Subject: Small six-axis arm for our assembly cells

Hello,

We own small assembly cells that stand in our customers' plants, and our own fitters repair them at our cost. We need a small six-axis industrial arm that is screwed to the cell's table and picks, places and screws in small parts, two shifts a day, in dry but dusty halls. We would take about 200 a year.

It must carry 3 kg, gripper included, and take 90 N downward at the tool face when it lifts hard. The tool face should reach at least 480 mm from the axis on which the arm turns over its base, and that turn should cover at least 300 degrees. We need 150 degrees a second from the three main joints and 300 from the three wrist joints.

The table has four M10 threads on 147 x 136 mm and leaves 400 x 200 mm for the base with its sockets. Two fitters lift the arm by hand, so 30 kg is the limit. Our grippers have a 20 mm spigot, a 4 mm pin and nine M4 screws; pin and screws share ten equal places on a 46 mm circle. Our cabinet feeds 200 V motors, 1,250 W in all. The gripper needs two 4 mm air lines at 6 bar, brought as far as the forearm.

Torn cables are our commonest repair, so no cable or hose may hang outside across a joint. Our fitters must be able to change any motor, belt or cable with hand tools, and reset the joints' zero at the cell without measuring equipment. If power fails the arm must hold still. If the control fails at full speed and load, the three main joints must still stay within bounds (ISO 10218-1).

We aim at 11,000 euros an arm, without the cabinet. We assume you have what any robot builder has: machining, sheet metal, welding, printing and a paint shop, with suppliers for castings, forgings, mouldings, extrusions, heat treatment, gears, cables and circuit boards.

Regards,
Head of maintenance

---

## What 3 kg at full stretch asks of the joints

I set the shoulder axis 276 mm above the table, in the waist's plane. The upper arm is 180 mm long. The wrist centre lies 295 mm ahead of the elbow and 20 mm above it, and the tool face 70 mm further on. Stretched out, that gives 180 + 296 + 70 = 546 mm.

With link masses estimated at 4.2, 2.5, 2.8 and 1.7 kg from shoulder to wrist:

- Shoulder, arm level: payload 3 x 9.81 x 0.546 = 16 N m, links about 26 N m, together 42 N m.
- Elbow, forearm level: payload 11 N m, links about 11 N m, together 22 N m.
- A 3 g lift puts 3 x 3 x 9.81 = 88 N on the tool face, which is the brief's 90 N. It triples both torques, to about 125 and 65 N m.
- Waist: about 1.9 kg m² at full reach. At 210 degrees a second that is ½ x 1.9 x 3.67² = 13 J that the arm brings to a stop; the drive's spinning parts add to it.

## Leaving room for cables inside the joints

No cable may hang across a joint, so the harness has to pass through the joints' axes. That decides most of the layout.

| Choice | Taken | Rejected | Why it loses |
|---|---|---|---|
| Drive of joints 1 to 4 | Hollow strain wave unit, motor beside it on a belt | Motor in line with the reducer | A solid motor shaft blocks the bore. At the waist, a 115 mm motor would also have to hang under a deck that is 66 mm high |
| Upper arm | One link beside the turret | Fork on both sides | The unit's crossed roller bearing carries the arm from one side; a fork adds a second cheek and bearing |
| Wrist pitch | Motor 112 mm behind the axis, on a belt | Motor on the pitch axis | An 80 mm motor behind that unit would stand 60 mm out of the forearm's cover |
| Links | Sand castings | Milled from solid; pressure die castings | The upper arm would start as a block of about 9 kg; five dies cannot be paid off at 200 arms a year and this price |

The elbow housing reaches back to the centre plane, so the tool face stays in the plane of the waist axis.

## Six drives within 1,250 W

| Axis | Motor, total ratio | Top speed, motor rpm | Steady need | Rated / peak |
|---|---|---|---|---|
| Waist | 400 W, 80 | 210°/s, 2,800 | no gravity | 63 / 137 N m |
| Shoulder | 400 W, 100 | 180°/s, 3,000 | 42 N m | 67 / 157 N m |
| Elbow | 200 W, 100 | 225°/s, 3,750 | 22 N m | 31 / 70 N m |
| Forearm roll | 150 W, 80 | 375°/s, 5,000 | 2.1 N m, wrist bent square | 17 / 43 N m |
| Wrist pitch | 50 W, 80 | 375°/s, 5,000 | 2.1 N m, load at tool face | 7.8 / 23 N m |
| Flange roll | 50 W, 50 | 500°/s, 4,170 | set by the gripper's offset | 5.4 / 16 N m |

A gripper that moves the load's centre 100 mm out asks 3 x 9.81 x 0.17 = 5.0 N m of the pitch joint. The shoulder's peak torque puts 157 / 0.042 = 3.7 kN on the ring of 15 M5 screws, about 250 N each. Every motor has a spring-applied brake, which closes when the 24 V drops.

## Stopping a runaway joint

The waist's range is ±170 degrees. At ±171 a steel dog under the turret meets a steel post on the deck, over a polyurethane buffer. I estimate the blow at 8 kN if the buffer takes nothing. At the post's weakest section that gives 8,000 x 9.5 / 156 = about 490 MPa, so post and dog are 42CrMo4 toughened to 33 HRC, which yields at about 850 MPa. The post's foot sits in a pocket and the dog's tongue in a slot, so the screws are not bent.

The shoulder stops on lugs cast on the turret, 5 degrees past its forward limit and 3 past its rear one. The elbow stops on a rib of its housing.

## Pieces, and what their processes ask

| Pieces | Material | Process | What it asks of the shape |
|---|---|---|---|
| Base, turret, upper arm, elbow housing, forearm | A356 | sand cast, milled, painted | 1° draft, 2 mm stock on seats, walls from about 4 mm |
| Turret, elbow and forearm covers | ABS | moulded, painted | 2.5 mm walls; one forearm cover fits both sides |
| Side plate, rear panel, arm cover, cable plates, hatch, bottom plate | 5052-H32 | laser cut | flat, stock gauges |
| Shoulder bridge | 6061-T6 | laser cut, then bored and reamed | one flat plate |
| Waist and small motor plates, turret foot, zero block, air box, wrist housing | 6061-T6 | milled (small plates bored in blanks) | open pockets |
| Pulleys, extension shaft, elbow and bearing caps, wrist ring and nose | 6061-T6 | turned, then milled | round, few set-ups |
| Cable sleeves | acetal | turned | thin tube with a flange |
| Stop post and dog | 42CrMo4 | milled, toughened | one constant section each |
| Waist buffer | TPU | moulded | slips over the post |
| Tool flange; wrist stub | stainless 303; C45 | turned, drilled | – |
| Wrist cap, plug box, belt guard | PA12 | printed | no tool to pay for |

Aluminium also follows from the 30 kg limit. Motors and reducers alone weigh 12.4 kg. Links in iron, 2.7 times as dense, would take the arm past the limit.

Motors, reducers, HTD belts, bearings, keys, glands, plugs and air fittings are bought catalogue kinds. The battery board that keeps the encoders' turn counts is made for the arm.

## Thirteen lines through four bores

Ten leads for the five motors on the arm, one earth core and two air tubes enter the waist together. Acetal sleeves, each held by a link, keep them off the spinning input shafts. The elbow's sleeve is the fullest: 70 mm² of lines in a 14.5 mm bore, or 42 %. A clip on each link from base to wrist takes the strain, so a turning joint does not pull on plugs. Loops in the base, in the elbow and under the forearm's far cover give the bundle length to twist in.

The waist and elbow motors stand outside. Their short leads are sheathed and leave the castings through glands.

## Building it, and opening it again

The order is: waist unit, motor and belt into the base; turret foot, then turret; shoulder drive; upper arm with its elbow drive; elbow housing; forearm with the wrist; harness; flange drive; covers. Belted motors slide 3 mm in slots to tension their belts.

Leads are threaded from motor to base with bare crimped contacts that latch into the base's socket, so no plug has to pass a gland or sleeve. Each joint has a pair of 3 mm slots. A stepped blade dropped into both sets its zero.

## Check against the brief

| Target | Verdict |
|---|---|
| 3 kg; 90 N at the tool face | With the load at the tool face, met at the shoulder (125 of 157 N m) but not shown at the elbow, whose 65 of 70 N m rests on estimated link masses; missed 100 mm further out, where a hard lift asks about 75 N m of the elbow, which gives 70. The elbow needs a reducer with a peak of at least 90 N m, a fifth more than that because the link masses are estimates, on larger seats in upper arm and housing. Strength of castings and bearings is to be tested |
| Reach 480 mm | Met: 546 mm |
| Turn 300° | Met: 340°, but beyond 120° to either side the controller keeps the arm higher |
| 150 and 300°/s | Met: the slowest are 180 and 375°/s |
| Base within 400 x 200 mm | Met: 354 x 170 mm with the socket and screw heads, without the cable's plug |
| 30 kg | Met on estimate: design figure 20 kg, sum of the links nearer 23 kg; to be weighed |
| Table, gripper | Met: four holes on 147 x 136 mm; 20 mm centre, 4 mm pin hole and nine M4 on a 46 mm circle |
| 200 V, 1,250 W | Met: 1,250 W |
| Two air lines | Two 4 mm tubes reach the forearm, but missed at their fittings, which take 6 mm tube on the outside; the forearm's pair must take 4 mm at both ends |
| No cable outside across a joint | Met for the arm's own lines; the harness shows at the shoulder ring, and the two outside motors' leads show too. The gripper's hoses run on from the forearm outside, across the wrist. Should the arm's tubes run on inside to the wrist housing, so that only the flange joint is crossed outside? |
| Repair with hand tools | Met by layout; times to be tested |
| Zero at the cell | Met: blade and slots |
| Holds without power | Brakes on all six motors, but a torn belt frees its joint; to be tested. A life test must set when the belts of shoulder, elbow, roll and pitch are changed. The manual has the arm propped before a belt or motor comes off |
| Main joints stay within bounds, ISO 10218-1 | Stops on all three; the stress in the shoulder's forward lug and the elbow's rib is to be worked out before release, then all are to be tested |
| Dust, two shifts a day | To be tested: the reducers are sealed, the covers have no gaskets and must get them if dust enters. The life of reducers and twisting harness is not shown; it has to be worked out for the cell's cycle |
| 11,000 euros | Not costed; sand castings, laser-cut plates and bought drives serve it, but suppliers' prices have to show it before release |

What I accept in exchange:

- A belt round a hollow shaft also surrounds the harness. Changing one at joints 1 to 4 means drawing leads back, and the waist's means taking the arm off the table. An encoder lead that is drawn back or replaced also needs a new splice to the battery's leads behind the socket.
- The shoulder's rear stop takes room from the near cover. A lug 36 mm deep at the root would bear an estimated 155 MPa against a yield of 165, so it is 50 mm deep, 1.4 times as much, which gives 155 / 1.4² = 79 MPa under the same blow. It can only grow downward, so the near cover is cut back round it and has its screw there 22 mm lower than the far cover's. The wall behind is thickened, but its stress is still to be worked out.
- A full-speed crash dents the end of the elbow's rib by a few tenths of a millimetre, so it is inspected afterwards.
- The controller couples some joint limits, because the full ranges together would let the arm hit its own base, turret or waist motor.
- Repeatability over the belts is still to be measured.

The model that follows doesn't yet have the stronger elbow reducer or the forearm's 4 mm fittings. I won't release the arm for building until they are in, the stresses in the shoulder's forward lug, the wall behind its rear stop and the elbow's rib are worked out, and suppliers' prices show what it costs.

design.py (build123d, millimetres) builds the pieces and their assembly, and ends with product, the parts list, where each made piece names the folder of its shop programs. Its other words: bodies: what moves as one, the first standing still; joins: how the copies of a body hold; joints: a tree, each at 0 in the pose drawn; couples: gears, screws, belts and cables; cables: drawn only; order: each copy with the way it comes from, and how far; show: about six seconds of the product at work; stands: false if it is held, hung or bolted down; mounted: what a wall, door or bench holds; part_of: the larger machine; yearly: how many are made in a year; spec: the ratings, loads, sizes and flows of such a product; drives: what moves each axis; tools: tool points with their payload. Part 1 of 5:

FILE: design.py
"""Six-axis table-top arm: belt-driven strain wave units in sand-cast aluminium links."""

import functools
import math
from collections import namedtuple

from build123d import *


# ---------------------------------------------------------------- axes
# The arm looks toward -x. The upper arm is on the near side, -y.
SHOULDER_Z = 276
UPPER_ARM = 180
ELBOW_RISE = 20
FOREARM = 295
WRIST_TO_FLANGE = 70
ELBOW_Z = SHOULDER_Z + UPPER_ARM
ROLL_Z = ELBOW_Z + ELBOW_RISE

# ---------------------------------------------------------------- shop sizes
DRAFT, STOCK = 1, 2  # on castings: degrees, and what is left for machining
FIT = 0.04  # off the diameter of pilots and spigots
PRESS, SHAFT_PRESS, SLIDE = 0.02, 0.01, 0.02  # each support bearing is pressed at one ring (N7 or k5) and floats at the other
GAP = 0.2  # between parts that pass each other inside a bought unit
LEAD_IN = 0.5
THIN_SHEET, SHEET, PANEL, TAPPED_PLATE, HEAVY_PLATE = 1.21, 1.52, 2.28, 4.76, 6.35  # stock gauges
SHELL, SHELL_CORNER = 2.5, 1.5  # wall of the plastic covers, and the radius of their inside corners
PITCH = {3: 0.5, 4: 0.7, 5: 0.8, 6: 1.0, 8: 1.25, 10: 1.5}
CLEAR = {3: 3.4, 4: 4.5, 5: 5.5, 6: 6.6, 10: 11}
CAP_HEAD = {3: (5.5, 2.5), 4: (7, 3), 5: (8.5, 4), 6: (10, 5), 8: (13, 6), 10: (16, 8)}  # ISO 4762: head, key
WASHER = {4: (4.3, 9, 0.8), 5: (5.3, 10, 1), 6: (6.4, 12, 1.6)}  # ISO 7089
KEY = {8: (3, 1.8), 11: (4, 2.5), 14: (5, 3), 25: (3, 1.8), 30: (3, 1.8)}  # DIN 6885 A, by shaft: width and depth of its seat; the 8 mm motor shafts and the hollow shafts come with a 3 mm key
KEY_START, KEY_ROOM, KEY_COVER = 1, 0.2, 3  # from the shaft's shoulder; over the key; what a hub is thicker than its key
SHAFT_STEP = 3  # what a shaft is thicker behind the shoulder on which its hub stops


def ring(pcd, count, start=0, about=(0, 0)):
    angles = [math.radians(start + 360 * k / count) for k in range(count)]
    return [(about[0] + pcd / 2 * math.cos(a), about[1] + pcd / 2 * math.sin(a)) for a in angles]


def grid(us, vs):
    return [(u, v) for u in us for v in vs]


def polar(r, angle, about=(0, 0)):
    return ring(2 * r, 1, angle, about)[0]


def heading(a, b):
    return math.degrees(math.atan2(b[1] - a[1], b[0] - a[0]))


# ---------------------------------------------------------------- bought drives
# AC servo motors of short build, with a 24 V spring brake and a multi-turn absolute encoder; each has a power and an encoder socket in its hood.
# step, hood: the shaft's shoulder and the hood's middle, from the flange; key: its length; lengthwise: the leads leave along the body, else across it
Motor = namedtuple("Motor", "watts frame length cap flange pilot pcd screw holes tapped shaft shaft_l step key hood lengthwise grams")
WAIST_MOTOR = Motor(400, 76, 115, 20, 8, 70, 90, 5, 4, False, 14, 30, 8.5, 16, 78, True, 1900)
SHOULDER_MOTOR = Motor(400, 60, 110, 20, 8, 50, 70, 5, 4, True, 14, 30, 4, 16, 76, False, 1500)
ELBOW_MOTOR = Motor(200, 55, 120, 20, 8, 40, 63, 4, 4, True, 11, 25, 4, 14, 87, True, 1150)
ROLL_MOTOR = Motor(150, 40, 98, 18, 5, 30, 46, 4, 2, False, 8, 17, 4, 10, 78, False, 710)
WRIST_MOTOR = Motor(50, 40, 80, 18, 5, 30, 46, 4, 2, False, 8, 20, 5, 10, 47, False, 480)
MOTOR_PILOT_H, SHAFT_THREAD = 2.5, 8
HOOD_H, HOOD_W, END_SHIELD, SEAM = 5, 31, 4, 0.5

# Right-angle servo plugs that latch on the hood. The two kinds differ in nose and contacts, so neither enters the other's socket; a cut corner keys each
# wide: the body; nose: long and wide; the contacts stand in two rows
Plug = namedtuple("Plug", "wide nose columns pitch pin rating grams")
PLUG_KINDS = {"power": Plug(13, (13.8, 9.6), 3, 4.2, 1.5, "13 A 600 V", 6), "encoder": Plug(9, (9.5, 5.5), 4, 2, 0.6, "2 A 50 V", 4)}
PLUG_L, PLUG_H, PLUG_BOOT, PLUG_GRIP, PLUG_NOSE, PLUG_PITCH, PLUG_PLAY = 17, 10, 1, 5, 4, 17, 0.1
LATCH_W, LATCH_T, LATCH_GAP, LATCH_BARB, LATCH_Z = 5, 1.2, 0.3, 0.5, (-3.6, -1.6)
CABLE_D = 6  # the leads of the two outside motors, over their screened polyurethane sheaths

# Hollow-shaft strain wave units with a crossed roller bearing: an outer ring, a hub and an input shaft.
# reach, step: the input shaft's end and shoulder, from the face that it stands out of; key: its length
Hollow = namedtuple("Hollow", "od ring_h ring_pcd ring_screw pilot hub hub_h hub_pcd hub_screw hub_holes spigot dowel shaft bore reach step key grams")
WAIST_GEAR = Hollow(132, 27, 122, 5, 90, 108, 10, 88, 6, 8, 60, 5, 30, 23, 24, 5.5, 14, 2200)
SHOULDER_GEAR = Hollow(122, 33, 113, 4, 80, 102, 11, 84, 5, 16, 60, 5, 30, 23, 22, 7, 10, 1800)
ELBOW_GEAR = Hollow(80, 19, 73, 3, 50, 64, 8, 52, 4, 8, 36, 4, 25, 19, 18, 5, 10, 660)
ROLL_GEAR = Hollow(100, 17, 91, 4, 70, 76, 6, 60, 4, 8, 48, 4, 25, 19, 22.5, 9.5, 10, 800)
RING_HOLES, PILOT_H, SPIGOT_H, HUB_THREAD = 12, 4, 3, 12
O_RING, O_RING_OVER, O_GROOVE = 1.5, 6, (2.1, 1.15)  # cord; its bore over the pilot; groove width and depth
DOWEL_L = 12
PIN_PLAY, PIN_FLOOR, PIN_LAND = 0.03, 0.5, 0.2  # a diamond pin's head: under its size, off the floor of its hole, and its lands as a part of its size
PIN_STEP, PIN_PRESS = 1, 0.01  # its shank: under the head's size, and over that of its hole

# Cup-type strain wave units, size 14: the pitch unit has an input shaft in two ball bearings, the flange unit sits on its motor's shaft
CUP_FLANGE, CUP_FLANGE_H, CUP_PCD, CUP_BODY, CUP_BODY_H = 68, 6, 62, 54, 20
CUP_PILOT, CUP_PILOT_H, CUP_OUT, CUP_OUT_PCD, CUP_OUT_BORE = 38, 3, 42, 34, 16
CUP_H = CUP_FLANGE_H + CUP_BODY_H + 3
CUP_REACH, CUP_GRAMS = 16.5, 340
CUP_BEARING, CUP_BEARINGS_Z = (10, 19, 5), (-2, 15)  # 6800
CUP_DOWEL, CUP_DOWEL_L, CUP_DOWEL_AT, CUP_PLUG = 3, 8, [(13, 0)], 8
CUP_SCREWS = ring(CUP_PCD, 6, 30)
CUP_OUT_SCREWS = ring(CUP_OUT_PCD, 10, 18)

# HTD 5M and 3M belts and their pulleys; the roll stage is 1.6:1, the others 1:1
Belt = namedtuple("Belt", "pitch pitch_line groove groove_depth face width back flange rim")
HTD5 = Belt(5, 0.57, 3.3, 2.1, 11, 9, 1.7, 1.5, 2.5)
HTD3 = Belt(3, 0.38, 2.1, 1.2, 7.5, 6, 1.2, 1, 1.8)
# hub: its length; behind: it lies behind the flange, else beyond the teeth; screw, screw_z: the set screw over the key, from the middle of the teeth
Pulley = namedtuple("Pulley", "belt teeth bore hub behind screw screw_z")
LARGE_GEAR_PULLEY = Pulley(HTD5, 30, WAIST_GEAR.shaft, 6, True, 3, 0)
LARGE_MOTOR_PULLEY = Pulley(HTD5, 30, WAIST_MOTOR.shaft, 11.5, False, 4, 10.5)
SMALL_GEAR_PULLEY = Pulley(HTD3, 40, ELBOW_GEAR.shaft, 4.5, True, 3, -6.5)
ELBOW_MOTOR_PULLEY = Pulley(HTD3, 40, ELBOW_MOTOR.shaft, 12.5, False, 3, 9.5)
ROLL_MOTOR_PULLEY = Pulley(HTD3, 25, ROLL_MOTOR.shaft, 4.5, True, 3, -6.5)
SMALL_PULLEY = Pulley(HTD3, 40, WRIST_MOTOR.shaft, 5, False, 3, 5.75)
WAIST_BELT_Z, SHOULDER_BELT_Y, ELBOW_BELT_Y, ROLL_BELT_X, PITCH_BELT_Y = 47.5, 53, -83.25, -59.25, -65.75

# ---------------------------------------------------------------- base
BASE_FRONT, BASE_REAR, BASE_HALF = -97.5, 228, 83.5
FOOT_H, FOOT_R, FOOT_EDGE = 19, 10, 0.8
DRUM_FRONT, DRUM_R = -91, 82
DECK_Z, DECK_UNDER, DECK_BOSS_Z = 66, 61, 55
BASE_WALL, FOOT_ROOF, FOOT_BOSS = 4, 5, 34
NOTCH_X, NOTCH_Y = (42, 83), 55
HUMP = [(181, DECK_Z - 1), (181.4, 78), (222, 91)]
POST_HALF, POST_BACK, POST_Z = 12, -84, 85
ZERO_SLOT, ZERO_SLOT_L, ZERO_SLOT_DEPTH = 3, 15, 3  # each joint has a pair of slots; a stepped 3 mm blade that drops into both sets it to zero
TABLE_SCREWS = grid((-82, 65), (-68, 68))
WAIST_MOTOR_X, WAIST_PLATE_T, WAIST_OPENING = 140, 7, 66
WAIST_PLATE_SCREWS = grid((106, 146), (-44.5, 44.5))
WAIST_PLATE = [(96, -52, 4), (158, -52, 4), (162, -39, 4), (178, -39, 4), (178, 39, 4), (162, 39, 4), (158, 52, 4), (96, 52, 4)]
SIDE_PLATE_AT, SIDE_PLATE, SIDE_WINDOW, SIDE_SEAT_Y = (143.5, 34), (93, 47), (73, 30), -81.5
SIDE_SCREWS = grid((102, 185), (14.5, 53.5))
PANEL_AT, PANEL_SIZE, PANEL_WINDOW, PANEL_SEAT_X = (0, 40), (146, 60), (128, 40), BASE_REAR - 2.5
PANEL_SCREWS = grid((-66, 66), (17, 63))
SOCKET_CUTOUT, SOCKET_SCREW, SOCKET_SCREWS = (65, 35), 4, grid((-41.5, 41.5), (PANEL_AT[1] - 16, PANEL_AT[1] + 16))  # size 10B bulkhead housing
AIR_INLETS = grid((57.5,), (PANEL_AT[1] - 10.5, PANEL_AT[1] + 10.5))
BOTTOM_SCREWS = [(-82, 0), *grid((-5, 200), (-74.5, 74.5)), *grid((70,), (-46, 46))]
BOTTOM_SEAT_Z, BOTTOM_BOSS_Z = 3.5, 16
BUSH_AT, BUSH_SEAT_Z, BUSH_THREAD, BUSH_THREAD_L = (197, -3), 79, 20, 8
BUSH_SEAT, BUSH_BOSS, BUSH_HOLE = 30, 37, 3.4  # its seal has a hole for each of the waist's two leads, so far off the middle
BOARD, BOARD_AT, BOARD_T, STANDOFF_H = (84, 44), (150, -48), 1.6, 10
BOARD_HOLES = grid((-38, 38), (-18, 18))
CELL_AT = (-30, -8)  # plus pin of the AA holder, Keystone 2460
CELL_PEGS = [(CELL_AT[0] + 2.75, CELL_AT[1] + 6), (CELL_AT[0] + 49.25, CELL_AT[1] - 6)]

# ---------------------------------------------------------------- turret
TURRET_FOOT_Z, TURRET_FOOT_T = DECK_Z + WAIST_GEAR.ring_h + WAIST_GEAR.hub_h, 10
TURRET_FOOT_R, TURRET_SOLE_Z, TURRET_Z = 65, TURRET_FOOT_Z + TURRET_FOOT_T, 128
REGISTER_D, REGISTER_FIT, REGISTER_H, FOOT_POCKET, FOOT_WEB, FOOT_HOLE = 104, 0.15, 3, 99, 6.5, 22
TURRET_WELL_R, TURRET_FLOOR_Z = 50, TURRET_SOLE_Z + 2
TURRET_SCREW_R, TURRET_SCREW_Z, SINK_D = 58, TURRET_Z - 0.7, 11.2  # under the two covers
TURRET_SCREWS, TURRET_DOWEL = [polar(TURRET_SCREW_R, angle) for angle in (64, 90, 116, 227, 255, 285, 313)], [(TURRET_SCREW_R, 0)]
TURRET_NEAR, TURRET_FAR, TURRET_WALL = -35, 45, 4
TURRET_FRONT, TURRET_REAR, TURRET_TOP = -89, 62, SHOULDER_Z + 62
TURRET = [(TURRET_FRONT, TURRET_Z, 7), (TURRET_REAR, TURRET_Z, 7), (TURRET_REAR, TURRET_TOP, 61), (-58, TURRET_TOP, 60), (TURRET_FRONT, 252, 40)]
SHOULDER_SEAT_Y, SHOULDER_SEAT_T = TURRET_NEAR - 1, 12
SHOULDER_MOTOR_AT, SHOULDER_MOTOR_Y = (-20, 178), 32
TURRET_WINDOW = (-13, 178, 104, 68)  # centre and size
STOP_LUG = (-81, -70, 248, 259, -96)  # x0, x1, z0, z1, tip; the arm meets it 5 degrees past its forward limit
REAR_STOP, REAR_STOP_Y = [(46, 189, 2), (61, 189, 2), (61, 246, 1.5), (56, 246, 1.5), (46, 231, 2)], -52  # with its heel, which runs up beside the shoulder unit
REAR_STOP_Z, REAR_STOP_SLOPE = 227.3, 7  # the face on which the arm lands 3 degrees past its rear limit
HEEL_Y, HEEL_ANGLE, HEEL_BLEND = -40.5, 65, 6  # the heel rises from that face in the gap between arm and wall
REAR_STOP_BEVEL = [(-39, 188, 0), (-54, 188, 0), (-54, 203, 0)]  # its underside rises to the tip
REAR_PAD, REAR_PAD_FOOT = (43, TURRET_REAR, 197, 250), (50, TURRET_REAR, 160, 200)  # behind the rear stop the wall is as thick as the shoulder unit's seat; the foot passes the harness clip and takes a screw of the near cover
ZERO_LUG = (-73, -59, 231, 246, -62)
LUG_WEB, LUG_WEB_Y = [(-80.5, 252, 1), (-70.5, 241, 1), (-60.5, 242, 1), (-71.5, 257, 1)], -58  # props the stop lug on the zero lug
LUG_PAD = (TURRET_FRONT, -38, 228, 265)  # behind both lugs the wall is as thick as the shoulder unit's seat
ZERO_MARK_Z = 240
BLOCK_SEAT_X, BLOCK_T, BLOCK_TOP = -89, 8, 129
ZERO_FLOOR_X = BLOCK_SEAT_X - BLOCK_T + 3
BLOCK_SCREWS = grid((-6.5, 6.5), (118,))
TURRET_COVER_SCREWS = [(-81, 136), (-81, 208), (54, 136), (54, 197)]
NEAR_COVER_SCREWS = [*TURRET_COVER_SCREWS[:3], (54, 175)]  # the last lies below the rear stop
FAR_COVER_SCREWS = [*TURRET_COVER_SCREWS, (12, 329)]
BRIDGE_SCREWS, BRIDGE_DOWELS, BRIDGE_DOWEL = [(-75, 158), (48, 158), (-10.5, 324)], [(-75, 169), (-21, 321.5)], 4
BRIDGE_SLOT_TRAVEL = 1  # the lower dowel lies in a slot that points at the upper one
BRIDGE = [(-81.5, 143, 5), (54.5, 143, 5), (54.5, 168, 5), (19, 172, 8), (19, 200, 10), (32, 286, 20), (-5, 330.5, 5), (-27, 328, 5), (-62, 218, 20), (-62, 196, 10), (-81.5, 176, 5)]
NEAR_COVER_Y, FAR_COVER_Y = -83, 86
NEAR_COVER_PLAN = [(-88.3, TURRET_NEAR + 10, 0), (-87.8, TURRET_NEAR - 6, 8), (-55, NEAR_COVER_Y, 20), (17, NEAR_COVER_Y, 20), (60.3, TURRET_NEAR - 6, 8), (60.8, TURRET_NEAR + 10, 0)]
NEAR_COVER_SIDE = [(TURRET_NEAR + 10, TURRET_Z - 0.2, 0), (NEAR_COVER_Y - 10, TURRET_Z + 1.2, 0), (NEAR_COVER_Y - 10, 210, 0), (TURRET_NEAR - 6, 226.8, 16), (TURRET_NEAR + 10, 227.3, 0)]
NEAR_COVER_EDGE, NECK_BLEND = 5, 10
NEAR_COVER_NOTCH = (44, 187)  # its corner clears the rear stop
SCREW_NOTCH, SCREW_NOTCH_WAYS = 11, [(-1, -1), (-1, 0), (1, -1), (1, 1)]  # its screws lie in square notches that are open these ways
FAR_SKIRT_Y, FAR_SKIRT_Z = 54, 260
TURRET_SWING_R = WAIST_MOTOR_X - WAIST_MOTOR.frame / 2 - 2.6  # the far cover's front edge is trimmed to it, to pass the waist motor
FAR_COVER_FACE = [(-52, 140, 5), (54, 140, 5), (54, 312, 36), (-34, 312, 30), (-52, 252, 40)]
BRIDGE_WINDOW = [(-50, 214, 5), (13, 214, 5), (16, 245, 5), (-41, 245, 5)]
BRIDGE_BEARING, SLEEVE_BEARING = (35, 47, 7), (20, 27, 4)  # 6807 and 6704

# ---------------------------------------------------------------- the waist's stop
# A steel dog under the turret meets a polyurethane buffer on a steel post, 1 degree past either limit. At full reach, load and speed the arm brings 12.7 J.
STOP_ANGLE, STOP_BLADE, STOP_Z, STOP_PLAY, STOP_HRC = 171, 7, (87, 100), 0.1, 33
STOP_POST_X, STOP_SEAT_Z, STOP_FOOT_HALF, STOP_FOOT_T, STOP_STEM = (69, 85), DECK_Z - 3, 20, 10, 14  # its foot is sunk into the deck
STOP_POST_SCREWS, STOP_SPOT = grid((sum(STOP_POST_X) / 2,), (-14, 14)), (12.5, 1.5)  # from below, between the strands of the belt
STOP_PAD_X, BUFFER_WALL = (60, 96), 2  # the deck is thick here from wall to wall
DOG_X, DOG_HALF, DOG_TONGUE, DOG_TONGUE_H = (BLOCK_SEAT_X + 0.5, -TURRET_FOOT_R - 2), 17.5, 8, 3  # its tongue lies in a slot of the turret's sole
DOG_SCREWS, DOG_SINK, DOG_ROOT = grid((-75,), (-11.5, 11.5)), (9, 5), 3.5

# ---------------------------------------------------------------- upper arm, from the shoulder axis
ARM_OUTER, ARM_STEP, ARM_INNER, ARM_PARTING = -110, -80, -44.5, -95
SHOULDER_BOSS_R, ELBOW_BOSS_R, ARM_WALL = 54.5, 45.5, 4.5
LIMB = [(-28, 151, 0), (28, 79, 14), (-5, 43, 0), (34, -28, 0), (148, 72, 73), (35, 208, 0)]
ARM_RELIEF_R = 64
# Haunches fill the channel's neck on both sides of the harness; the waist's peak torque stresses the arm to about 55 MPa there
HAUNCHES = ([(0, 40, 0), (27, 43, 0), (42, 62, 6), (39, 83, 10), (-4, 134, 0), (-10, 120, 0)], [(40, -20, 0), (47, 24, 0), (70, 27, 20), (104, 42, 0), (112, 20, 0)])
HAUNCH_Y = -105
ARM_PIER = [(15, 110, 0), (-6, 145, 20), (-19, 162, 6), (-45, 162, 0), (-5, 110, 0)]  # carries the front haunch on, past the cover's boss and under the elbow's ceiling
CEILING_GUSSET = [(0, 135, 0), (-9, 150, 8), (12, 155, 0), (-20, 162, 0)]  # rounds the corner between pier and ceiling
ELBOW_MARK_X, ELBOW_MARK_HALF = -9, 6  # the elbow's zero lugs, on arm and housing
ARM_MARK_Y, ARM_MARK_Z, HOUSING_MARK_Y, HOUSING_MARK_Z = (-60, -52), 55, -43, (50, 60)
ARM_LUG, ARM_LUG_Y = (-57, -38, -43, -28), NEAR_COVER_Y - 2
ARM_COVER_LOW, ARM_COVER_HIGH, ARM_COVER_SLANT, ARM_COVER_ARC = 45.5, 12.5, 38, 25
ARM_COVER_SCREWS = [(44, 182), (-11, 143), (99, 115), (22, 57), (91, 32)]
CABLE_ANGLE, CABLE_NOTCH_W, CABLE_NOTCH_Y = 45, 17, -89
RECESS_D, RECESS_Y, RECESS_BORE, SPLIT_HOLE = 60, -97.5, 28, 17
SPLIT_SCREWS = ring(49, 4)
RING_BORE_D, RING_BORE_Y = 11.5, -90
ELBOW_SEAT_Y, ELBOW_SEAT_T, ARM_CEILING_Y = -69, 7, -104
ELBOW_MOTOR_AT, ELBOW_MOTOR_Y, ELBOW_WEB_T = (76, 78), -63, 6
CAP_D, CAP_T, CAP_SEAT_Y, CAP_BORE = 42, 4, -108, 22
CAP_SCREWS = ring(31, 4, 0, (0, UPPER_ARM))
ARM_GLANDS = grid((86 - PLUG_PITCH / 2, 86 + PLUG_PITCH / 2), (118.5,))  # for the elbow motor's two leads
GLAND_THREAD, GLAND_THREAD_L, GLAND_PITCH, GLAND_H, GLAND_SPOT, GLAND_SQUEEZE = 12, 6, 1.5, 15, (16.5, 1.5), 0.3
GLAND_SEAT_Y = ARM_INNER - GLAND_SPOT[1]
GUARD_Y, GUARD_T, GUARD_LIP, GUARD_HALF, GUARD_SKIRT, GUARD_SCREW = -89, 2, 0.7, 24, 5, (35, 117)
TENSION = 3  # travel in the belt slots

# ---------------------------------------------------------------- elbow housing, from the elbow axis
ELBOW_HALF, ELBOW_R, ELBOW_WALL = 42, 55, 4.5
ELBOW_RING_X, BELLY_FRONT_X, ELBOW_SEAM_X, ELBOW_REAR_X = -88, -70.5, 5, 45
ELBOW_COLLAR = [(-65, ELBOW_R + 0.5, 8), (-54, ELBOW_HALF + 1, 10), (-43, ELBOW_HALF - 2, 0)]  # x, radius and blend, where the ring runs into the flat sides
BELLY_KNEE_Z, BELLY_Z, BELLY_HALF, ELBOW_SHELF_Z = -33, -68, 34, 44
ELBOW_SIDE_T, ELBOW_BULKHEAD_X = 6.5, -66
ELBOW_PADS, ELBOW_PAD_D, ELBOW_PAD_Z = (-30, -2), 12, 78
ELBOW_HATCH, ELBOW_HATCH_COVER, HATCH_SCREWS = 62, 77, ring(69.5, 4, 45)
ELBOW_COVER_X, ELBOW_COVER_R, ELBOW_COVER_BEVEL, ELBOW_COVER_EDGE = 56, 46, 7, 3.5
SHELF_SLOPE, SHELF_GAP = 3.5, 0.5  # the shelf and the cover's edge over it fall to the rear, so that the halves of its mould shut at that angle
ELBOW_COVER_UPPER, ELBOW_COVER_LOWER = grid((-35.5, 35.5), (51,)), grid((-27.5, 27.5), (-57,))
ELBOW_STOP, ELBOW_STOP_Y = [(-56, -32.5, 2), (-48, -32.5, 2), (-46.5, -19, 5), (-47.5, 2, 20), (-54.5, 24, 1), (-57, 24, 1)], -50  # its ends meet the upper arm 2 to 3 degrees past the limits
ELBOW_SPOT, ROLL_SPOT = (8, 1.5), (10, 3)  # spot faces under the hub screws
ROLL_MARK_Z, ROLL_MARK_L = 53.5, 10  # floor and length of the roll's zero slots, over its axis
ROLL_MOTOR_X, ROLL_MOTOR_Z = -46, -37
ROLL_PLATE_X = ROLL_MOTOR_X - TAPPED_PLATE
SMALL_PLATE, SMALL_PLATE_EARS = 42, 25.5

# ---------------------------------------------------------------- forearm and wrist, from the wrist centre
NOSE_R, NOSE_TAPER, FOREARM_HALF_H = 48.5, 6, 54
FOREARM_REAR_X, FOREARM_FACE_X, FOREARM_BOSS_R = 187, 194, 51
FOREARM_HALF, CHEEK_INNER, CHEEK_SEAT, FORK_X = 64, 46, 52, 83
FOREARM_WALL, FOREARM_ROOM_X, FOREARM_WEB_X = 4.5, (87.5, 181), 152
FOREARM_DISH_D, FOREARM_DISH_X = 72, 185
NOSE_TAB_X = -NOSE_R - 3
COVER_H, COVER_BAND, COVER_NOSE_BAND = 14, 12, 22
GATE_LAND = (10, 1.5)  # an upright flat at the rear of the band, where the gate is cut off
FOREARM_COVER_SCREWS = [(-44, 0), *grid((48,), (-47.5, 47.5)), *grid((182,), (-32, 32))]
PITCH_MOTOR_X = 112
AIR_SEAT_Z, AIR_BOX_HALF, AIR_FITTING_Z, AIR_FITTING_Y = 52.5, 30, 74, 12
AIR_BOX = [(109, AIR_SEAT_Z, 0), (173, AIR_SEAT_Z, 0), (173, 60, 0), (164, 60, 0), (164, 65, 0), (129, 87, 6), (118, 87, 0), (118, 57, 0), (109, 57, 0)]
AIR_BOX_SCREWS = grid((113, 168.5), (-23, 23))
AIR_PORTS, AIR_THREAD, AIR_PITCH = grid((-AIR_FITTING_Y, AIR_FITTING_Y), (AIR_FITTING_Z,)), 10, 1  # M10 x 1
AIR_POCKET, AIR_POCKET_Z = (123, 141, 20), 78  # front, rear, half width
AIR_HOLLOW, AIR_HOLLOW_Z = (123, 158, 25), 64
WRIST_HALF, WRIST_HALF_H, WRIST_FRONT_X, WRIST_FACE_X, WRIST_RING_X, WRIST_REAR_X = 31, 29, -29, -25, -18, 44
WRIST_ROOM, WRIST_MOTOR_X, WRIST_SLOT, WRIST_SPIGOT = (49, 46, 12), -21, (-11.5, 24.5, -2), 54
WRIST_WAY_X, WRIST_WAY_Y = (-2, 14), 28  # the leads' way past the flange motor
WRIST_CAP_X, WRIST_CAP_SCREWS = 63, grid((-27.5, 27.5), (-24, 24))
NOSE_D, NOSE_FACE_X = 72, -62
FLANGE_D, FLANGE_T, FLANGE_BORE, FLANGE_BORE_H, FLANGE_PCD = 54, 7, 20, 8, 46
FLANGE_MARK, NOSE_SLOT_R, NOSE_SLOT_DEPTH = 54, 28, 6  # the angle of the flange's zero slots; the nose's slots
PLUG_BOX, PLUG_BOX_Z, PLUG_LUG_Z, PLUG_BOX_BEVEL = (-3, WRIST_REAR_X, 23.5), -67, -44, 6  # front, rear, half width
PLUG_BOX_FRONT, PLUG_BOX_EARS = grid((-8,), (-17, 17)), grid((24,), (-27.5, 27.5))
STUB_PILOT, STUB_FLANGE, STUB_FLANGE_T, STUB_BORE, STUB_SCREWS = 40, 53, 3, 19, ring(47, 3)
WRIST_BEARING, WRIST_BEARING_Y = (25, 37, 7), 42  # 6805

# Each link grips the harness in a clip and has an earth screw; both stand on spot-faced bosses: spot and level of each seat
Clip = namedtuple("Clip", "bore arm")
LARGE_CLIP, SMALL_CLIP, BRANCH_CLIP, CLIP_BAND, CLIP_T = Clip(16, 14), Clip(14, 14), Clip(6, 11), 8, 1
BOSS_D, BOSS_SEAT, LUG_T, LUG_BARREL = 10, 12, 0.8, (3.6, 5.5, 11.5)  # the barrel's diameter, and its ends from the screw
BASE_CLIP, BASE_CLIP_Z, EARTH_AT, EARTH_Z = (125, 40), 30, (176, 73), 11
TURRET_CLIP, TURRET_CLIP_Y, TURRET_EARTH, TURRET_EARTH_Y = (45, 185), -27, (45, 222), -22
ARM_CLIP, ARM_EARTH, ARM_EARTH_Y = (78, 48), (66, 37), -84
ELBOW_CLIP, ELBOW_CLIP_Z, ELBOW_LUG_T = (25, -SMALL_CLIP.arm), ELBOW_RISE + SMALL_CLIP.bore / 2 - CLIP_T, 9  # it hangs on the roll axis, from a lug between the ways to the hub screws
ELBOW_EARTH, ELBOW_EARTH_X = (-17, 60), -20
FOREARM_CLIP, FOREARM_CLIP_Y, FOREARM_EARTH, FOREARM_EARTH_Y = (174, 20), 52, (174, -17), 34
WRIST_CLIP, WRIST_EARTH = (-6, 0), (30, -16.5)

# ---------------------------------------------------------------- machined features
# side: the way the face looks; level: where it lies; spots: the other two coordinates, in the order x, y, z
Cut = namedtuple("Cut", "kind side level spots d depth")
SIDES = {"+x": (1, 0, 0), "-x": (-1, 0, 0), "+y": (0, 1, 0), "-y": (0, -1, 0), "+z": (0, 0, 1), "-z": (0, 0, -1)}
ON_AXIS = [(0, 0)]
ON_SHOULDER, ON_ELBOW, ON_ROLL = [(0, SHOULDER_Z)], [(0, UPPER_ARM)], [(0, ELBOW_RISE)]


def ring_screws(gear, about=(0, 0), turn=0):
    return ring(gear.ring_pcd, RING_HOLES, turn + 180 / RING_HOLES, about)


def hub_screws(gear, about=(0, 0), turn=0):
    """The dowel stands at the angle turn: between two of eight screws, or in place of one of sixteen."""
    if gear.hub_holes == 16:
        return ring(gear.hub_pcd, 16, turn, about)[1:]
    return ring(gear.hub_pcd, gear.hub_holes, turn + 180 / gear.hub_holes, about)


def dowel_spot(gear, about=(0, 0), turn=0):
    return [polar(gear.hub_pcd / 2, turn, about)]


def motor_screws(motor, about=(0, 0)):
    return ring(motor.pcd, motor.holes, 45, about)


def spot_faces(side, level, spots, d=BOSS_SEAT):
    """Takes the stock off the tops of bosses, down to a level."""
    return Cut("seat", side, level + STOCK * sum(SIDES[side]), spots, d, STOCK)


BASE_CUTS = [
    Cut("bore", "+z", DECK_Z, ON_AXIS, WAIST_GEAR.pilot, DECK_Z - DECK_BOSS_Z),
    Cut("pocket", "+z", DECK_Z, [(WAIST_MOTOR_X, 0)], WAIST_OPENING, DECK_Z - DECK_UNDER),
    Cut("tap through", "+z", DECK_Z, ring_screws(WAIST_GEAR), WAIST_GEAR.ring_screw, DECK_Z - DECK_BOSS_Z),
    Cut("tap through", "+z", DECK_Z, WAIST_PLATE_SCREWS, 6, DECK_Z - DECK_BOSS_Z),
    Cut("seat", "+z", FOOT_H, TABLE_SCREWS, 18, 0.5),
    Cut("drill", "+z", FOOT_H, TABLE_SCREWS, CLEAR[10], FOOT_H),
    Cut("seat", "+z", HUMP[-1][1], [BUSH_AT], BUSH_SEAT, HUMP[-1][1] - BUSH_SEAT_Z),
    Cut("tap through", "+z", BUSH_SEAT_Z, [BUSH_AT], BUSH_THREAD, BUSH_THREAD_L),
    Cut("drill", "+z", STOP_SEAT_Z, STOP_POST_SCREWS, CLEAR[6], STOP_SEAT_Z - DECK_BOSS_Z),
    Cut("seat", "-z", DECK_BOSS_Z, STOP_POST_SCREWS, *STOP_SPOT),
    Cut("seat", "-z", 0, BOTTOM_SCREWS, 12.5, BOTTOM_SEAT_Z),
    Cut("tap", "-z", BOTTOM_SEAT_Z, BOTTOM_SCREWS, 3, 8.5),
    spot_faces("-z", EARTH_Z, [EARTH_AT], 11),
    spot_faces("-z", BASE_CLIP_Z, [BASE_CLIP]),
    Cut("tap", "-z", BASE_CLIP_Z, [BASE_CLIP], 3, 7),
    Cut("tap", "-z", EARTH_Z, [EARTH_AT], 4, 8.6),
    Cut("tap through", "-y", SIDE_SEAT_Y, SIDE_SCREWS, 3, 6),
    Cut("tap through", "+x", PANEL_SEAT_X, PANEL_SCREWS, 4, 6),
]
SHOULDER_BORE = Cut("bore", "-y", SHOULDER_SEAT_Y, ON_SHOULDER, SHOULDER_GEAR.pilot, SHOULDER_SEAT_T)
TURRET_CUTS = [
    Cut("bore", "-z", TURRET_SOLE_Z, ON_AXIS, REGISTER_D, REGISTER_H + GAP),
    Cut("pin", "-z", TURRET_SOLE_Z, TURRET_DOWEL, WAIST_GEAR.dowel, DOWEL_L / 2 + 0.5),
    SHOULDER_BORE,
    Cut("tap", "-y", SHOULDER_SEAT_Y, ring_screws(SHOULDER_GEAR, ON_SHOULDER[0], CABLE_ANGLE), SHOULDER_GEAR.ring_screw, 8.5),
    Cut("tap", "-y", TURRET_NEAR, NEAR_COVER_SCREWS, 3, 7),
    Cut("tap", "+y", TURRET_FAR, FAR_COVER_SCREWS, 3, 7),
    Cut("seat", "+y", TURRET_FAR, BRIDGE_SCREWS, 16, TURRET_FAR - SHOULDER_MOTOR_Y),
    spot_faces("+y", SHOULDER_MOTOR_Y, BRIDGE_DOWELS),
    Cut("tap", "+y", SHOULDER_MOTOR_Y, BRIDGE_SCREWS, 5, 12),
    Cut("pin", "+y", SHOULDER_MOTOR_Y, BRIDGE_DOWELS, BRIDGE_DOWEL, DOWEL_L / 2),
    spot_faces("+y", TURRET_EARTH_Y, [TURRET_EARTH]),
    Cut("tap", "-x", BLOCK_SEAT_X, BLOCK_SCREWS, 3, 8),
    Cut("tap", "-z", TURRET_SOLE_Z, DOG_SCREWS, 5, 12.5),
]
TURRET_JIG = [Cut("tap", "+y", TURRET_CLIP_Y, [TURRET_CLIP], 3, 5), Cut("tap", "+y", TURRET_EARTH_Y, [TURRET_EARTH], 4, 8.6)]
ARM_CUTS = [
    Cut("bore", "+y", ARM_STEP, ON_AXIS, SHOULDER_GEAR.spigot, SPIGOT_H + GAP),
    Cut("pocket", "+y", ARM_INNER, ON_ELBOW, ELBOW_GEAR.od + 1, ARM_INNER - ELBOW_SEAT_Y),
    Cut("bore", "+y", ELBOW_SEAT_Y, ON_ELBOW, ELBOW_GEAR.pilot, ELBOW_SEAT_T),
    Cut("seat", "+y", ARM_INNER, ARM_GLANDS, *GLAND_SPOT),
    Cut("tap through", "+y", GLAND_SEAT_Y, ARM_GLANDS, GLAND_THREAD, GLAND_THREAD_L),
    Cut("pocket", "-y", ARM_OUTER, ON_AXIS, RECESS_D, RECESS_Y - ARM_OUTER),
    Cut("pocket", "-y", RECESS_Y, ON_AXIS, RECESS_BORE, ARM_STEP - RECESS_Y),
    Cut("seat", "-y", ARM_OUTER, hub_screws(SHOULDER_GEAR, turn=CABLE_ANGLE), RING_BORE_D, RING_BORE_Y - ARM_OUTER),
    Cut("drill", "-y", RING_BORE_Y, hub_screws(SHOULDER_GEAR, turn=CABLE_ANGLE), CLEAR[5], ARM_STEP - RING_BORE_Y),
    Cut("ream", "+y", ARM_STEP, dowel_spot(SHOULDER_GEAR, turn=CABLE_ANGLE), SHOULDER_GEAR.dowel - PIN_STEP, ARM_STEP - CABLE_NOTCH_Y),
    Cut("tap", "-y", RECESS_Y, SPLIT_SCREWS, 3, 6),
    Cut("pocket", "-y", ARM_OUTER, ON_ELBOW, CAP_D + 0.5, CAP_SEAT_Y - ARM_OUTER),
    Cut("pocket", "-y", CAP_SEAT_Y, ON_ELBOW, CAP_BORE, ARM_CEILING_Y - CAP_SEAT_Y),
    Cut("tap through", "-y", CAP_SEAT_Y, CAP_SCREWS, 3, ARM_CEILING_Y - CAP_SEAT_Y),
    Cut("tap", "-y", ARM_OUTER + PANEL, ARM_COVER_SCREWS, 3, 7),
    spot_faces("-y", GUARD_Y, [ARM_CLIP, GUARD_SCREW]),
    Cut("tap", "-y", GUARD_Y, [ARM_CLIP, GUARD_SCREW], 3, 7),
    spot_faces("-y", ARM_EARTH_Y, [ARM_EARTH]),
    Cut("tap", "-y", ARM_EARTH_Y, [ARM_EARTH], 4, 8.6),
]
ARM_JIG = [Cut("tap through", "+y", ELBOW_SEAT_Y, ring_screws(ELBOW_GEAR, ON_ELBOW[0]), ELBOW_GEAR.ring_screw, ELBOW_SEAT_T)]
ROLL_HUB_X = FOREARM_FACE_X - FOREARM + ROLL_GEAR.ring_h + ROLL_GEAR.hub_h
ROLL_PLATE_SCREWS = grid((-SMALL_PLATE_EARS, SMALL_PLATE_EARS), (ROLL_MOTOR_Z,))
ELBOW_CUTS = [
    Cut("bore", "-y", -ELBOW_HALF, ON_AXIS, ELBOW_GEAR.spigot, SPIGOT_H + GAP),
    Cut("pocket", "-y", -ELBOW_HALF, ON_AXIS, 18, ELBOW_SIDE_T),
    Cut("drill", "-y", -ELBOW_HALF, hub_screws(ELBOW_GEAR), CLEAR[4], ELBOW_SIDE_T),
    Cut("ream", "-y", -ELBOW_HALF, dowel_spot(ELBOW_GEAR), ELBOW_GEAR.dowel - PIN_STEP, ELBOW_SIDE_T),
    Cut("pocket", "+y", ELBOW_HALF, ON_AXIS, ELBOW_HATCH, ELBOW_SIDE_T),
    Cut("tap through", "+y", ELBOW_HALF, HATCH_SCREWS, 3, ELBOW_SIDE_T),
    Cut("pocket", "-x", ELBOW_RING_X, ON_ROLL, ROLL_GEAR.od + 1.5, ROLL_HUB_X - ELBOW_RING_X),
    Cut("bore", "-x", ROLL_HUB_X, ON_ROLL, ROLL_GEAR.spigot, ELBOW_BULKHEAD_X - ROLL_HUB_X),
    Cut("drill", "-x", ROLL_HUB_X, hub_screws(ROLL_GEAR, ON_ROLL[0]), CLEAR[4], ELBOW_BULKHEAD_X - ROLL_HUB_X),
    Cut("ream", "-x", ROLL_HUB_X, dowel_spot(ROLL_GEAR, ON_ROLL[0]), ROLL_GEAR.dowel - PIN_STEP, ELBOW_BULKHEAD_X - ROLL_HUB_X),
    Cut("tap", "+x", ELBOW_REAR_X, ELBOW_COVER_LOWER, 3, 7),
    Cut("seat", "+y", ELBOW_SIDE_T - ELBOW_HALF, hub_screws(ELBOW_GEAR), *ELBOW_SPOT),
    Cut("seat", "+x", ELBOW_BULKHEAD_X, hub_screws(ROLL_GEAR, ON_ROLL[0]), *ROLL_SPOT),
    spot_faces("+x", ROLL_PLATE_X, ROLL_PLATE_SCREWS, 12.5),
    spot_faces("+z", ELBOW_CLIP_Z, [ELBOW_CLIP]),
    spot_faces("+x", ELBOW_EARTH_X, [ELBOW_EARTH]),
]
ELBOW_JIG = [
    Cut("tap", "+x", ELBOW_SEAM_X, ELBOW_COVER_UPPER, 3, 7),
    Cut("tap", "+x", ROLL_PLATE_X, ROLL_PLATE_SCREWS, 4, 8),
    Cut("tap through", "+z", ELBOW_CLIP_Z, [ELBOW_CLIP], 3, ELBOW_LUG_T),
    Cut("tap", "+x", ELBOW_EARTH_X, [ELBOW_EARTH], 4, 8.6),
]
PITCH_PLATE_SCREWS = grid((PITCH_MOTOR_X,), (-SMALL_PLATE_EARS, SMALL_PLATE_EARS))
FOREARM_CUTS = [
    *(cut for side, way in (("-y", -1), ("+y", 1)) for cut in (
        Cut("pocket", side, way * (CHEEK_SEAT + 1.5), ON_AXIS, CUP_FLANGE + 3, 1.5),
        Cut("bore", side, way * CHEEK_SEAT, ON_AXIS, CUP_BODY, CHEEK_SEAT - CHEEK_INNER),
        Cut("tap through", side, way * CHEEK_SEAT, CUP_SCREWS, 3, CHEEK_SEAT - CHEEK_INNER),
        Cut("tap", side, way * FOREARM_HALF, FOREARM_COVER_SCREWS, 3, 7),
    )),
    Cut("tap through", "-y", -CHEEK_SEAT, PITCH_PLATE_SCREWS, 4, CHEEK_SEAT - CHEEK_INNER),
    Cut("bore", "+x", FOREARM_FACE_X, ON_AXIS, ROLL_GEAR.pilot, PILOT_H + GAP),
    Cut("drill", "+x", FOREARM_FACE_X - PILOT_H - GAP, ON_AXIS, 18, FOREARM_FACE_X - PILOT_H - GAP - FOREARM_DISH_X),
    Cut("tap", "+x", FOREARM_FACE_X, ring_screws(ROLL_GEAR), ROLL_GEAR.ring_screw, 9.2),
    Cut("tap through", "+z", AIR_SEAT_Z, AIR_BOX_SCREWS, 3, FOREARM_WALL),
    spot_faces("+y", FOREARM_CLIP_Y, [FOREARM_CLIP]),
    spot_faces("+y", FOREARM_EARTH_Y, [FOREARM_EARTH]),
]
FOREARM_JIG = [Cut("tap", "+y", FOREARM_CLIP_Y, [FOREARM_CLIP], 3, 7), Cut("tap", "+y", FOREARM_EARTH_Y, [FOREARM_EARTH], 4, 8.6)]
PITCH_OUT_Y = CUP_H - CUP_FLANGE_H - CHEEK_SEAT
WRIST_SIDE = WRIST_ROOM[0] / 2
WRIST_CUTS = [
    Cut("bore", "-x", WRIST_FACE_X, ON_AXIS, WRIST_SPIGOT, WRIST_MOTOR_X - WRIST_FACE_X + GAP),
    Cut("tap", "-x", WRIST_FACE_X, CUP_SCREWS, 3, 8.1),
    Cut("tap", "+x", WRIST_REAR_X, WRIST_CAP_SCREWS, 3, 6.5),
    Cut("bore", "-y", -WRIST_HALF, ON_AXIS, CUP_OUT, WRIST_HALF + PITCH_OUT_Y),
    Cut("drill", "-y", PITCH_OUT_Y, CUP_OUT_SCREWS, CLEAR[3], -PITCH_OUT_Y - WRIST_SIDE),
    Cut("bore", "+y", WRIST_HALF, ON_AXIS, STUB_PILOT, WRIST_HALF - WRIST_SIDE + 5),
    Cut("pocket", "+y", 5 - WRIST_SIDE, ON_AXIS, STUB_PILOT - 0.2, 5),
    Cut("tap through", "+y", WRIST_HALF, STUB_SCREWS, 3, 12),
    Cut("tap through", "-z", -WRIST_HALF_H, PLUG_BOX_FRONT, 3, WRIST_HALF_H - WRIST_ROOM[1] / 2 + 1.5),
    Cut("tap", "-z", -WRIST_HALF_H, PLUG_BOX_EARS, 3, 6.5),
    Cut("tap through", "-z", -WRIST_HALF_H, [WRIST_EARTH], 4, 8),
    Cut("tap through", "-z", -WRIST_HALF_H, [WRIST_CLIP], 3, 4),
]

# ---------------------------------------------------------------- modelling aids
LOW, HIGH = (Align.CENTER, Align.CENTER, Align.MIN), (Align.CENTER, Align.CENTER, Align.MAX)
CUT, KEEP = Mode.SUBTRACT, Mode.INTERSECT


def point(side, level, spot=(0, 0)):
    u, v = spot
    return {"x": (level, u, v), "y": (u, level, v), "z": (u, v, level)}[side[-1]]


def frame(side, level, spot=(0, 0), toward=None):
    """A place on a face: z looks out of it, x toward the given way."""
    return Location(Plane(point(side, level, spot), x_dir=toward or SIDES["+y" if side[1] == "x" else "+x"], z_dir=SIDES[side]))


def plane(axis, level):
    return {"x": Plane.YZ.offset(level), "y": Plane.XZ.offset(-level), "z": Plane.XY.offset(level)}[axis]


def outline(corners, inset=0):
    """A polygon of (u, v, corner radius), its sides moved inward by inset."""
    spots = [Vector(u, v) for u, v, _ in corners]
    hand = math.copysign(1, sum(a.cross(b).Z for a, b in zip(spots, spots[1:] + spots[:1])))
    bends = []
    for before, here, after, (*_, r) in zip(spots[-1:] + spots, spots, spots[1:] + spots[:1], corners):
        a, b = (here - before).normalized(), (after - here).normalized()
        turn = math.atan2(a.cross(b).Z, a.dot(b))
        inner = (b - a).normalized()
        move = inset * math.copysign(1, turn * hand)
        here, r = here + inner * move / math.cos(turn / 2), r and max(r - move, 0.5)
        reach = r * math.tan(abs(turn) / 2)
        bends.append((here - a * reach, here + inner * (r / math.cos(turn / 2) - r), here + b * reach))
    edges = []
    for (start, middle, end), (following, *_) in zip(bends, bends[1:] + bends[:1]):
        if (end - start).length > 1e-6:
            edges.append(Edge.make_three_point_arc(start, middle, end))
        if (following - end).length > 1e-6:
            edges.append(Edge.make_line(end, following))
    face = Face(Wire(edges))
    return face if face.normal_at().Z > 0 else -face


def mirrored(half, inset=0):
    """An outline from the corners of its right half."""
    return outline(half + [(-u, v, r) for u, v, r in half[::-1]], inset)


def oblong(u0, u1, v0, v1, r=0):
    return outline([(u0, v0, r), (u1, v0, r), (u1, v1, r), (u0, v1, r)])


def window(at, size, r):
    return oblong(at[0] - size[0] / 2, at[0] + size[0] / 2, at[1] - size[1] / 2, at[1] + size[1] / 2, r)


def discs(spots, d):
    with BuildSketch(mode=Mode.PRIVATE) as sketch:
        with Locations(*spots):
            Circle(d / 2)
    return sketch.sketch


def slots(spots, w, travel, angle=0):
    with BuildSketch(mode=Mode.PRIVATE) as sketch:
        with Locations(*spots):
            SlotCenterToCenter(travel, w, rotation=angle)
    return sketch.sketch


def slab(sketch, axis, start, end, taper=0, mode=Mode.ADD):
    """Extrudes a sketch along an axis from one level to another; with taper it narrows on the way."""
    way = Vector(SIDES["+" + axis]) * math.copysign(1, end - start)
    solids = extrude((plane(axis, start) * sketch).faces(), abs(end - start), dir=way, mode=Mode.PRIVATE).solids()
    if taper:
        neutral = Plane(point(axis, start), z_dir=way)
        solids = [s.draft([f for f in s.faces() if abs(f.normal_at().dot(way)) < 0.5], neutral, taper) for s in solids]
    add(solids, mode=mode)

def both_ways(sketch, near, far):
    """A body that is drafted from the parting y = 0 to either side."""
    with BuildPart(mode=Mode.PRIVATE) as body:
        slab(sketch, "y", 0, near, DRAFT)
        slab(sketch, "y", 0, far, DRAFT)
    return body.part


def flared(spots, d, axis, start, end, mode=Mode.ADD):
    """Pins with draft, of diameter d at the start and wider at the end."""
    side, length = ("+" if end > start else "-") + axis, abs(end - start)
    with Locations(*[frame(side, start, spot) for spot in spots]):
        Cone(d / 2, d / 2 + length * math.tan(math.radians(DRAFT)), length, align=LOW, mode=mode)


def boss(spot, axis, root, seat, toward=None, d=BOSS_D):
    """In a hollow, a boss with stock on its seat; a web joins it to the wall that lies toward the given angle."""
    way = math.copysign(1, seat - root)
    slab(discs([spot], d), axis, root, seat + way * STOCK, mode=CUT)
    if toward is not None:
        slab(slots([polar(6, toward, spot)], d - 2, 12, toward), axis, root, seat - way, mode=CUT)


def zero_slot(start, end):
    """From one spot to another, with round ends beyond them."""
    return slots([((start[0] + end[0]) / 2, (start[1] + end[1]) / 2)], ZERO_SLOT, math.dist(start, end), heading(start, end))


def shell(skin, room):
    with BuildPart() as piece:
        add(skin)
        add(room, mode=CUT)
    return piece.part


def turned(profile, mode=Mode.ADD):
    """Revolves a profile of (radius, z) about z."""
    return revolve(Plane.XZ * outline([(r, z, 0) for r, z in profile]), Axis.Z, mode=mode)


def rim(part, axis, level):
    """The outer edges of the faces that lie at a level."""
    k = "xyz".index(axis)
    flat = [f for f in part.faces().filter_by(Axis((0, 0, 0), SIDES["+" + axis])) if abs(tuple(f.center())[k] - level) < 0.01]
    return [edge for face in flat for edge in face.outer_wire().edges()]


def creases(part):
    """The edges along which two faces meet at an angle."""
    normals = {}
    for face in part.faces():
        for edge in face.edges():
            normals.setdefault(edge, []).append(face.normal_at(edge @ 0.5))
    return [edge for edge, ways in normals.items() if ways[0].get_angle(ways[-1]) > 3]


def tap_drill(d):
    return d - PITCH.get(d, 1.5)


def pilot_drill(cut):
    return tap_drill(cut.d) if cut.kind.startswith("tap") else cut.d - 0.2


def pilot_depth(cut):
    return cut.depth + (1 if cut.kind == "pin" else 2 * PITCH[cut.d])


def machine(cuts):
    """Holes, threads, blind reamed pin holes, counterbores and bores with their lead-ins."""
    for cut in cuts:
        over = {"tap": 0, "pin": 0, "seat": 0, "pocket": 0, "bore": 0}.get(cut.kind, 0.6)
        with Locations(*[frame(cut.side, cut.level, spot) for spot in cut.spots]):
            Cylinder(cut.d / 2, cut.depth + over, align=HIGH, mode=CUT)
            if cut.kind in ("tap", "pin"):
                Cylinder(pilot_drill(cut) / 2, pilot_depth(cut), align=HIGH, mode=CUT)
            if cut.kind == "bore":
                Cone(cut.d / 2 - 0.1, cut.d / 2 + LEAD_IN, LEAD_IN + 0.1, align=HIGH, mode=CUT)


# ---------------------------------------------------------------- base
def base_plan(inset=0):
    half = [(DRUM_FRONT, BASE_HALF, DRUM_R), (NOTCH_X[0], BASE_HALF, 7), (NOTCH_X[0], NOTCH_Y, 8), (NOTCH_X[1], NOTCH_Y, 8), (NOTCH_X[1], BASE_HALF, 9), (BASE_REAR, BASE_HALF, 7)]
    return outline([(x, -y, r) for x, y, r in half] + half[::-1], inset)


def over_deck(drop=0):
    """All that lies above deck and hump, seen from the side."""
    line = [(BASE_FRONT - 20, DECK_Z - 1, 0), *((x + drop, z, r) for (x, z), r in zip(HUMP, (3, 4, 10))), (BASE_REAR + 20, HUMP[-1][1], 0)]
    return outline([*((x, z - drop, r) for x, z, r in line), (BASE_REAR + 20, 120, 0), (BASE_FRONT - 20, 120, 0)])


def base_skin(stock=0):
    with BuildPart() as skin:
        slab(base_plan(), "z", 0, HUMP[-1][1] + 2, DRAFT)
        slab(over_deck(), "y", -100, 100, mode=CUT)
        fillet([e for e in skin.edges() if e.bounding_box().min.Z > DECK_Z - 2 and e.bounding_box().size.Y < BASE_HALF + 10], 2)
        with BuildPart(mode=Mode.PRIVATE) as foot:
            slab(oblong(BASE_FRONT, NOTCH_X[1] + 12, -BASE_HALF, BASE_HALF, FOOT_R), "z", 0, FOOT_H, DRAFT)
            fillet(rim(foot, "z", FOOT_H), FOOT_EDGE)
        add(foot.part)
        slab(oblong(BASE_FRONT - 0.5, POST_BACK, -POST_HALF - 1, POST_HALF + 1, 3), "z", 0, POST_Z + stock, DRAFT)
        slab(discs(ON_AXIS, WAIST_GEAR.od + 4), "z", DECK_Z - 2, DECK_Z + stock, DRAFT)
        slab(outline(WAIST_PLATE), "z", DECK_Z - 2, DECK_Z + stock, DRAFT)
        slab(oblong(STOP_PAD_X[0], STOP_PAD_X[1] + 2, -STOP_FOOT_HALF - 6, STOP_FOOT_HALF + 6), "z", DECK_Z - 2, DECK_Z + stock, DRAFT)
    return skin.part


def base_room():
    """The hollow for belt, harness and battery board"""
    with BuildPart() as room:
        slab(base_plan(BASE_WALL), "z", 0, HUMP[-1][1], DRAFT)
        slab(over_deck(DECK_Z - 1 - DECK_UNDER), "y", -100, 100, mode=CUT)
        slab(discs(ON_AXIS, WAIST_GEAR.od + 6), "z", DECK_UNDER + 1, DECK_BOSS_Z, DRAFT, CUT)
        slab(discs(ON_AXIS, WAIST_GEAR.ring_pcd - 16), "z", DECK_BOSS_Z - 1, DECK_UNDER, DRAFT)
        slab(oblong(*STOP_PAD_X, -NOTCH_Y, NOTCH_Y), "z", DECK_UNDER + 1, DECK_BOSS_Z, DRAFT, CUT)
        slab(oblong(POST_BACK, -WAIST_GEAR.od / 2, -POST_HALF, POST_HALF), "z", DECK_UNDER + 1, DECK_BOSS_Z, DRAFT, CUT)  # feeds the unit's seat from the post
        boss(BASE_CLIP, "z", DECK_UNDER + 1, BASE_CLIP_Z)
        slab(discs(WAIST_PLATE_SCREWS, 16), "z", DECK_UNDER + 1, DECK_BOSS_Z, DRAFT, CUT)
        slab(discs([BUSH_AT], BUSH_BOSS), "z", HUMP[-1][1], BUSH_SEAT_Z - BUSH_THREAD_L, DRAFT, CUT)
        slab(discs(BOTTOM_SCREWS, 12), "z", BOTTOM_BOSS_Z, BOTTOM_SEAT_Z - 1.5, mode=CUT)
        slab(slots([(EARTH_AT[0], EARTH_AT[1] + 3)], 10.5, 6, 90), "z", EARTH_Z - STOCK, EARTH_Z + 13, mode=CUT)
        slab(discs(SIDE_SCREWS, 9), "y", -BASE_HALF, SIDE_SEAT_Y + 6, mode=CUT)
        slab(discs(PANEL_SCREWS, 10), "x", BASE_REAR, PANEL_SEAT_X - 6, mode=CUT)
    return room.part


def foot_pockets():
    """They core out the foot's front corners, on both sides of the table screws"""
    wall = BASE_WALL + 0.5
    with BuildSketch(mode=Mode.PRIVATE) as plan:
        add(oblong(BASE_FRONT + wall, 0, wall - BASE_HALF, BASE_HALF - wall, FOOT_R))
        add(base_plan(-0.5), mode=CUT)
        add(discs(TABLE_SCREWS, FOOT_BOSS), mode=CUT)
        add(oblong(BASE_FRONT, 0, -2 * POST_HALF, 2 * POST_HALF), mode=CUT)
        fillet(plan.vertices(), 2)
    with BuildPart(mode=Mode.PRIVATE) as pockets:
        slab(plan.sketch, "z", -STOCK, FOOT_H - FOOT_ROOF, DRAFT)
    return pockets.part


def bottom_recess():
    return base_plan(BASE_WALL - 1)


def plate_recess(at, size):
    return window(at, (size[0] + 1, size[1] + 1), 3.5)


def post_slot():
    return slots([(0, POST_Z)], ZERO_SLOT, 2 * ZERO_SLOT_L - ZERO_SLOT, 90)


def stop_pocket():
    r = 3.5
    return oblong(STOP_POST_X[0] - r, STOP_POST_X[1] + r, -STOP_FOOT_HALF - STOP_PLAY / 2, STOP_FOOT_HALF + STOP_PLAY / 2, r)


def make_base():
    with BuildPart() as base:
        add(base_skin())
        add([base_room(), foot_pockets()], mode=CUT)
        slab(bottom_recess(), "z", 0, BOTTOM_SEAT_Z, mode=CUT)
        slab(plate_recess(SIDE_PLATE_AT, SIDE_PLATE), "y", -BASE_HALF - 1, SIDE_SEAT_Y, mode=CUT)
        slab(window(SIDE_PLATE_AT, SIDE_WINDOW, 6), "y", SIDE_SEAT_Y, SIDE_SEAT_Y + 6, mode=CUT)
        slab(plate_recess(PANEL_AT, PANEL_SIZE), "x", BASE_REAR + 1, PANEL_SEAT_X, mode=CUT)
        slab(window(PANEL_AT, PANEL_WINDOW, 6), "x", PANEL_SEAT_X, PANEL_SEAT_X - 6, mode=CUT)
        slab(post_slot(), "x", BASE_FRONT - 1, ZERO_FLOOR_X, mode=CUT)
        slab(stop_pocket(), "z", DECK_Z, STOP_SEAT_Z, mode=CUT)
        machine(BASE_CUTS)
    return base.part


# ---------------------------------------------------------------- turret
def rear_stop():
    with BuildPart(mode=Mode.PRIVATE) as stop:
        slab(outline(REAR_STOP), "y", TURRET_NEAR + 3, REAR_STOP_Y, DRAFT)
        with Locations(Pos(REAR_STOP[0][0], HEEL_Y, REAR_STOP_Z) * Rot(0, REAR_STOP_SLOPE, 0) * Rot(DRAFT, 0, 0)):
            slab(outline([(-20, 0, 0), (0, 0, HEEL_BLEND), (*polar(30, HEEL_ANGLE), 0), (-20, 30, 0)]), "x", -10, 30, mode=CUT)
        slab(outline(REAR_STOP_BEVEL), "x", 0, TURRET_REAR, mode=CUT)
    return stop.part
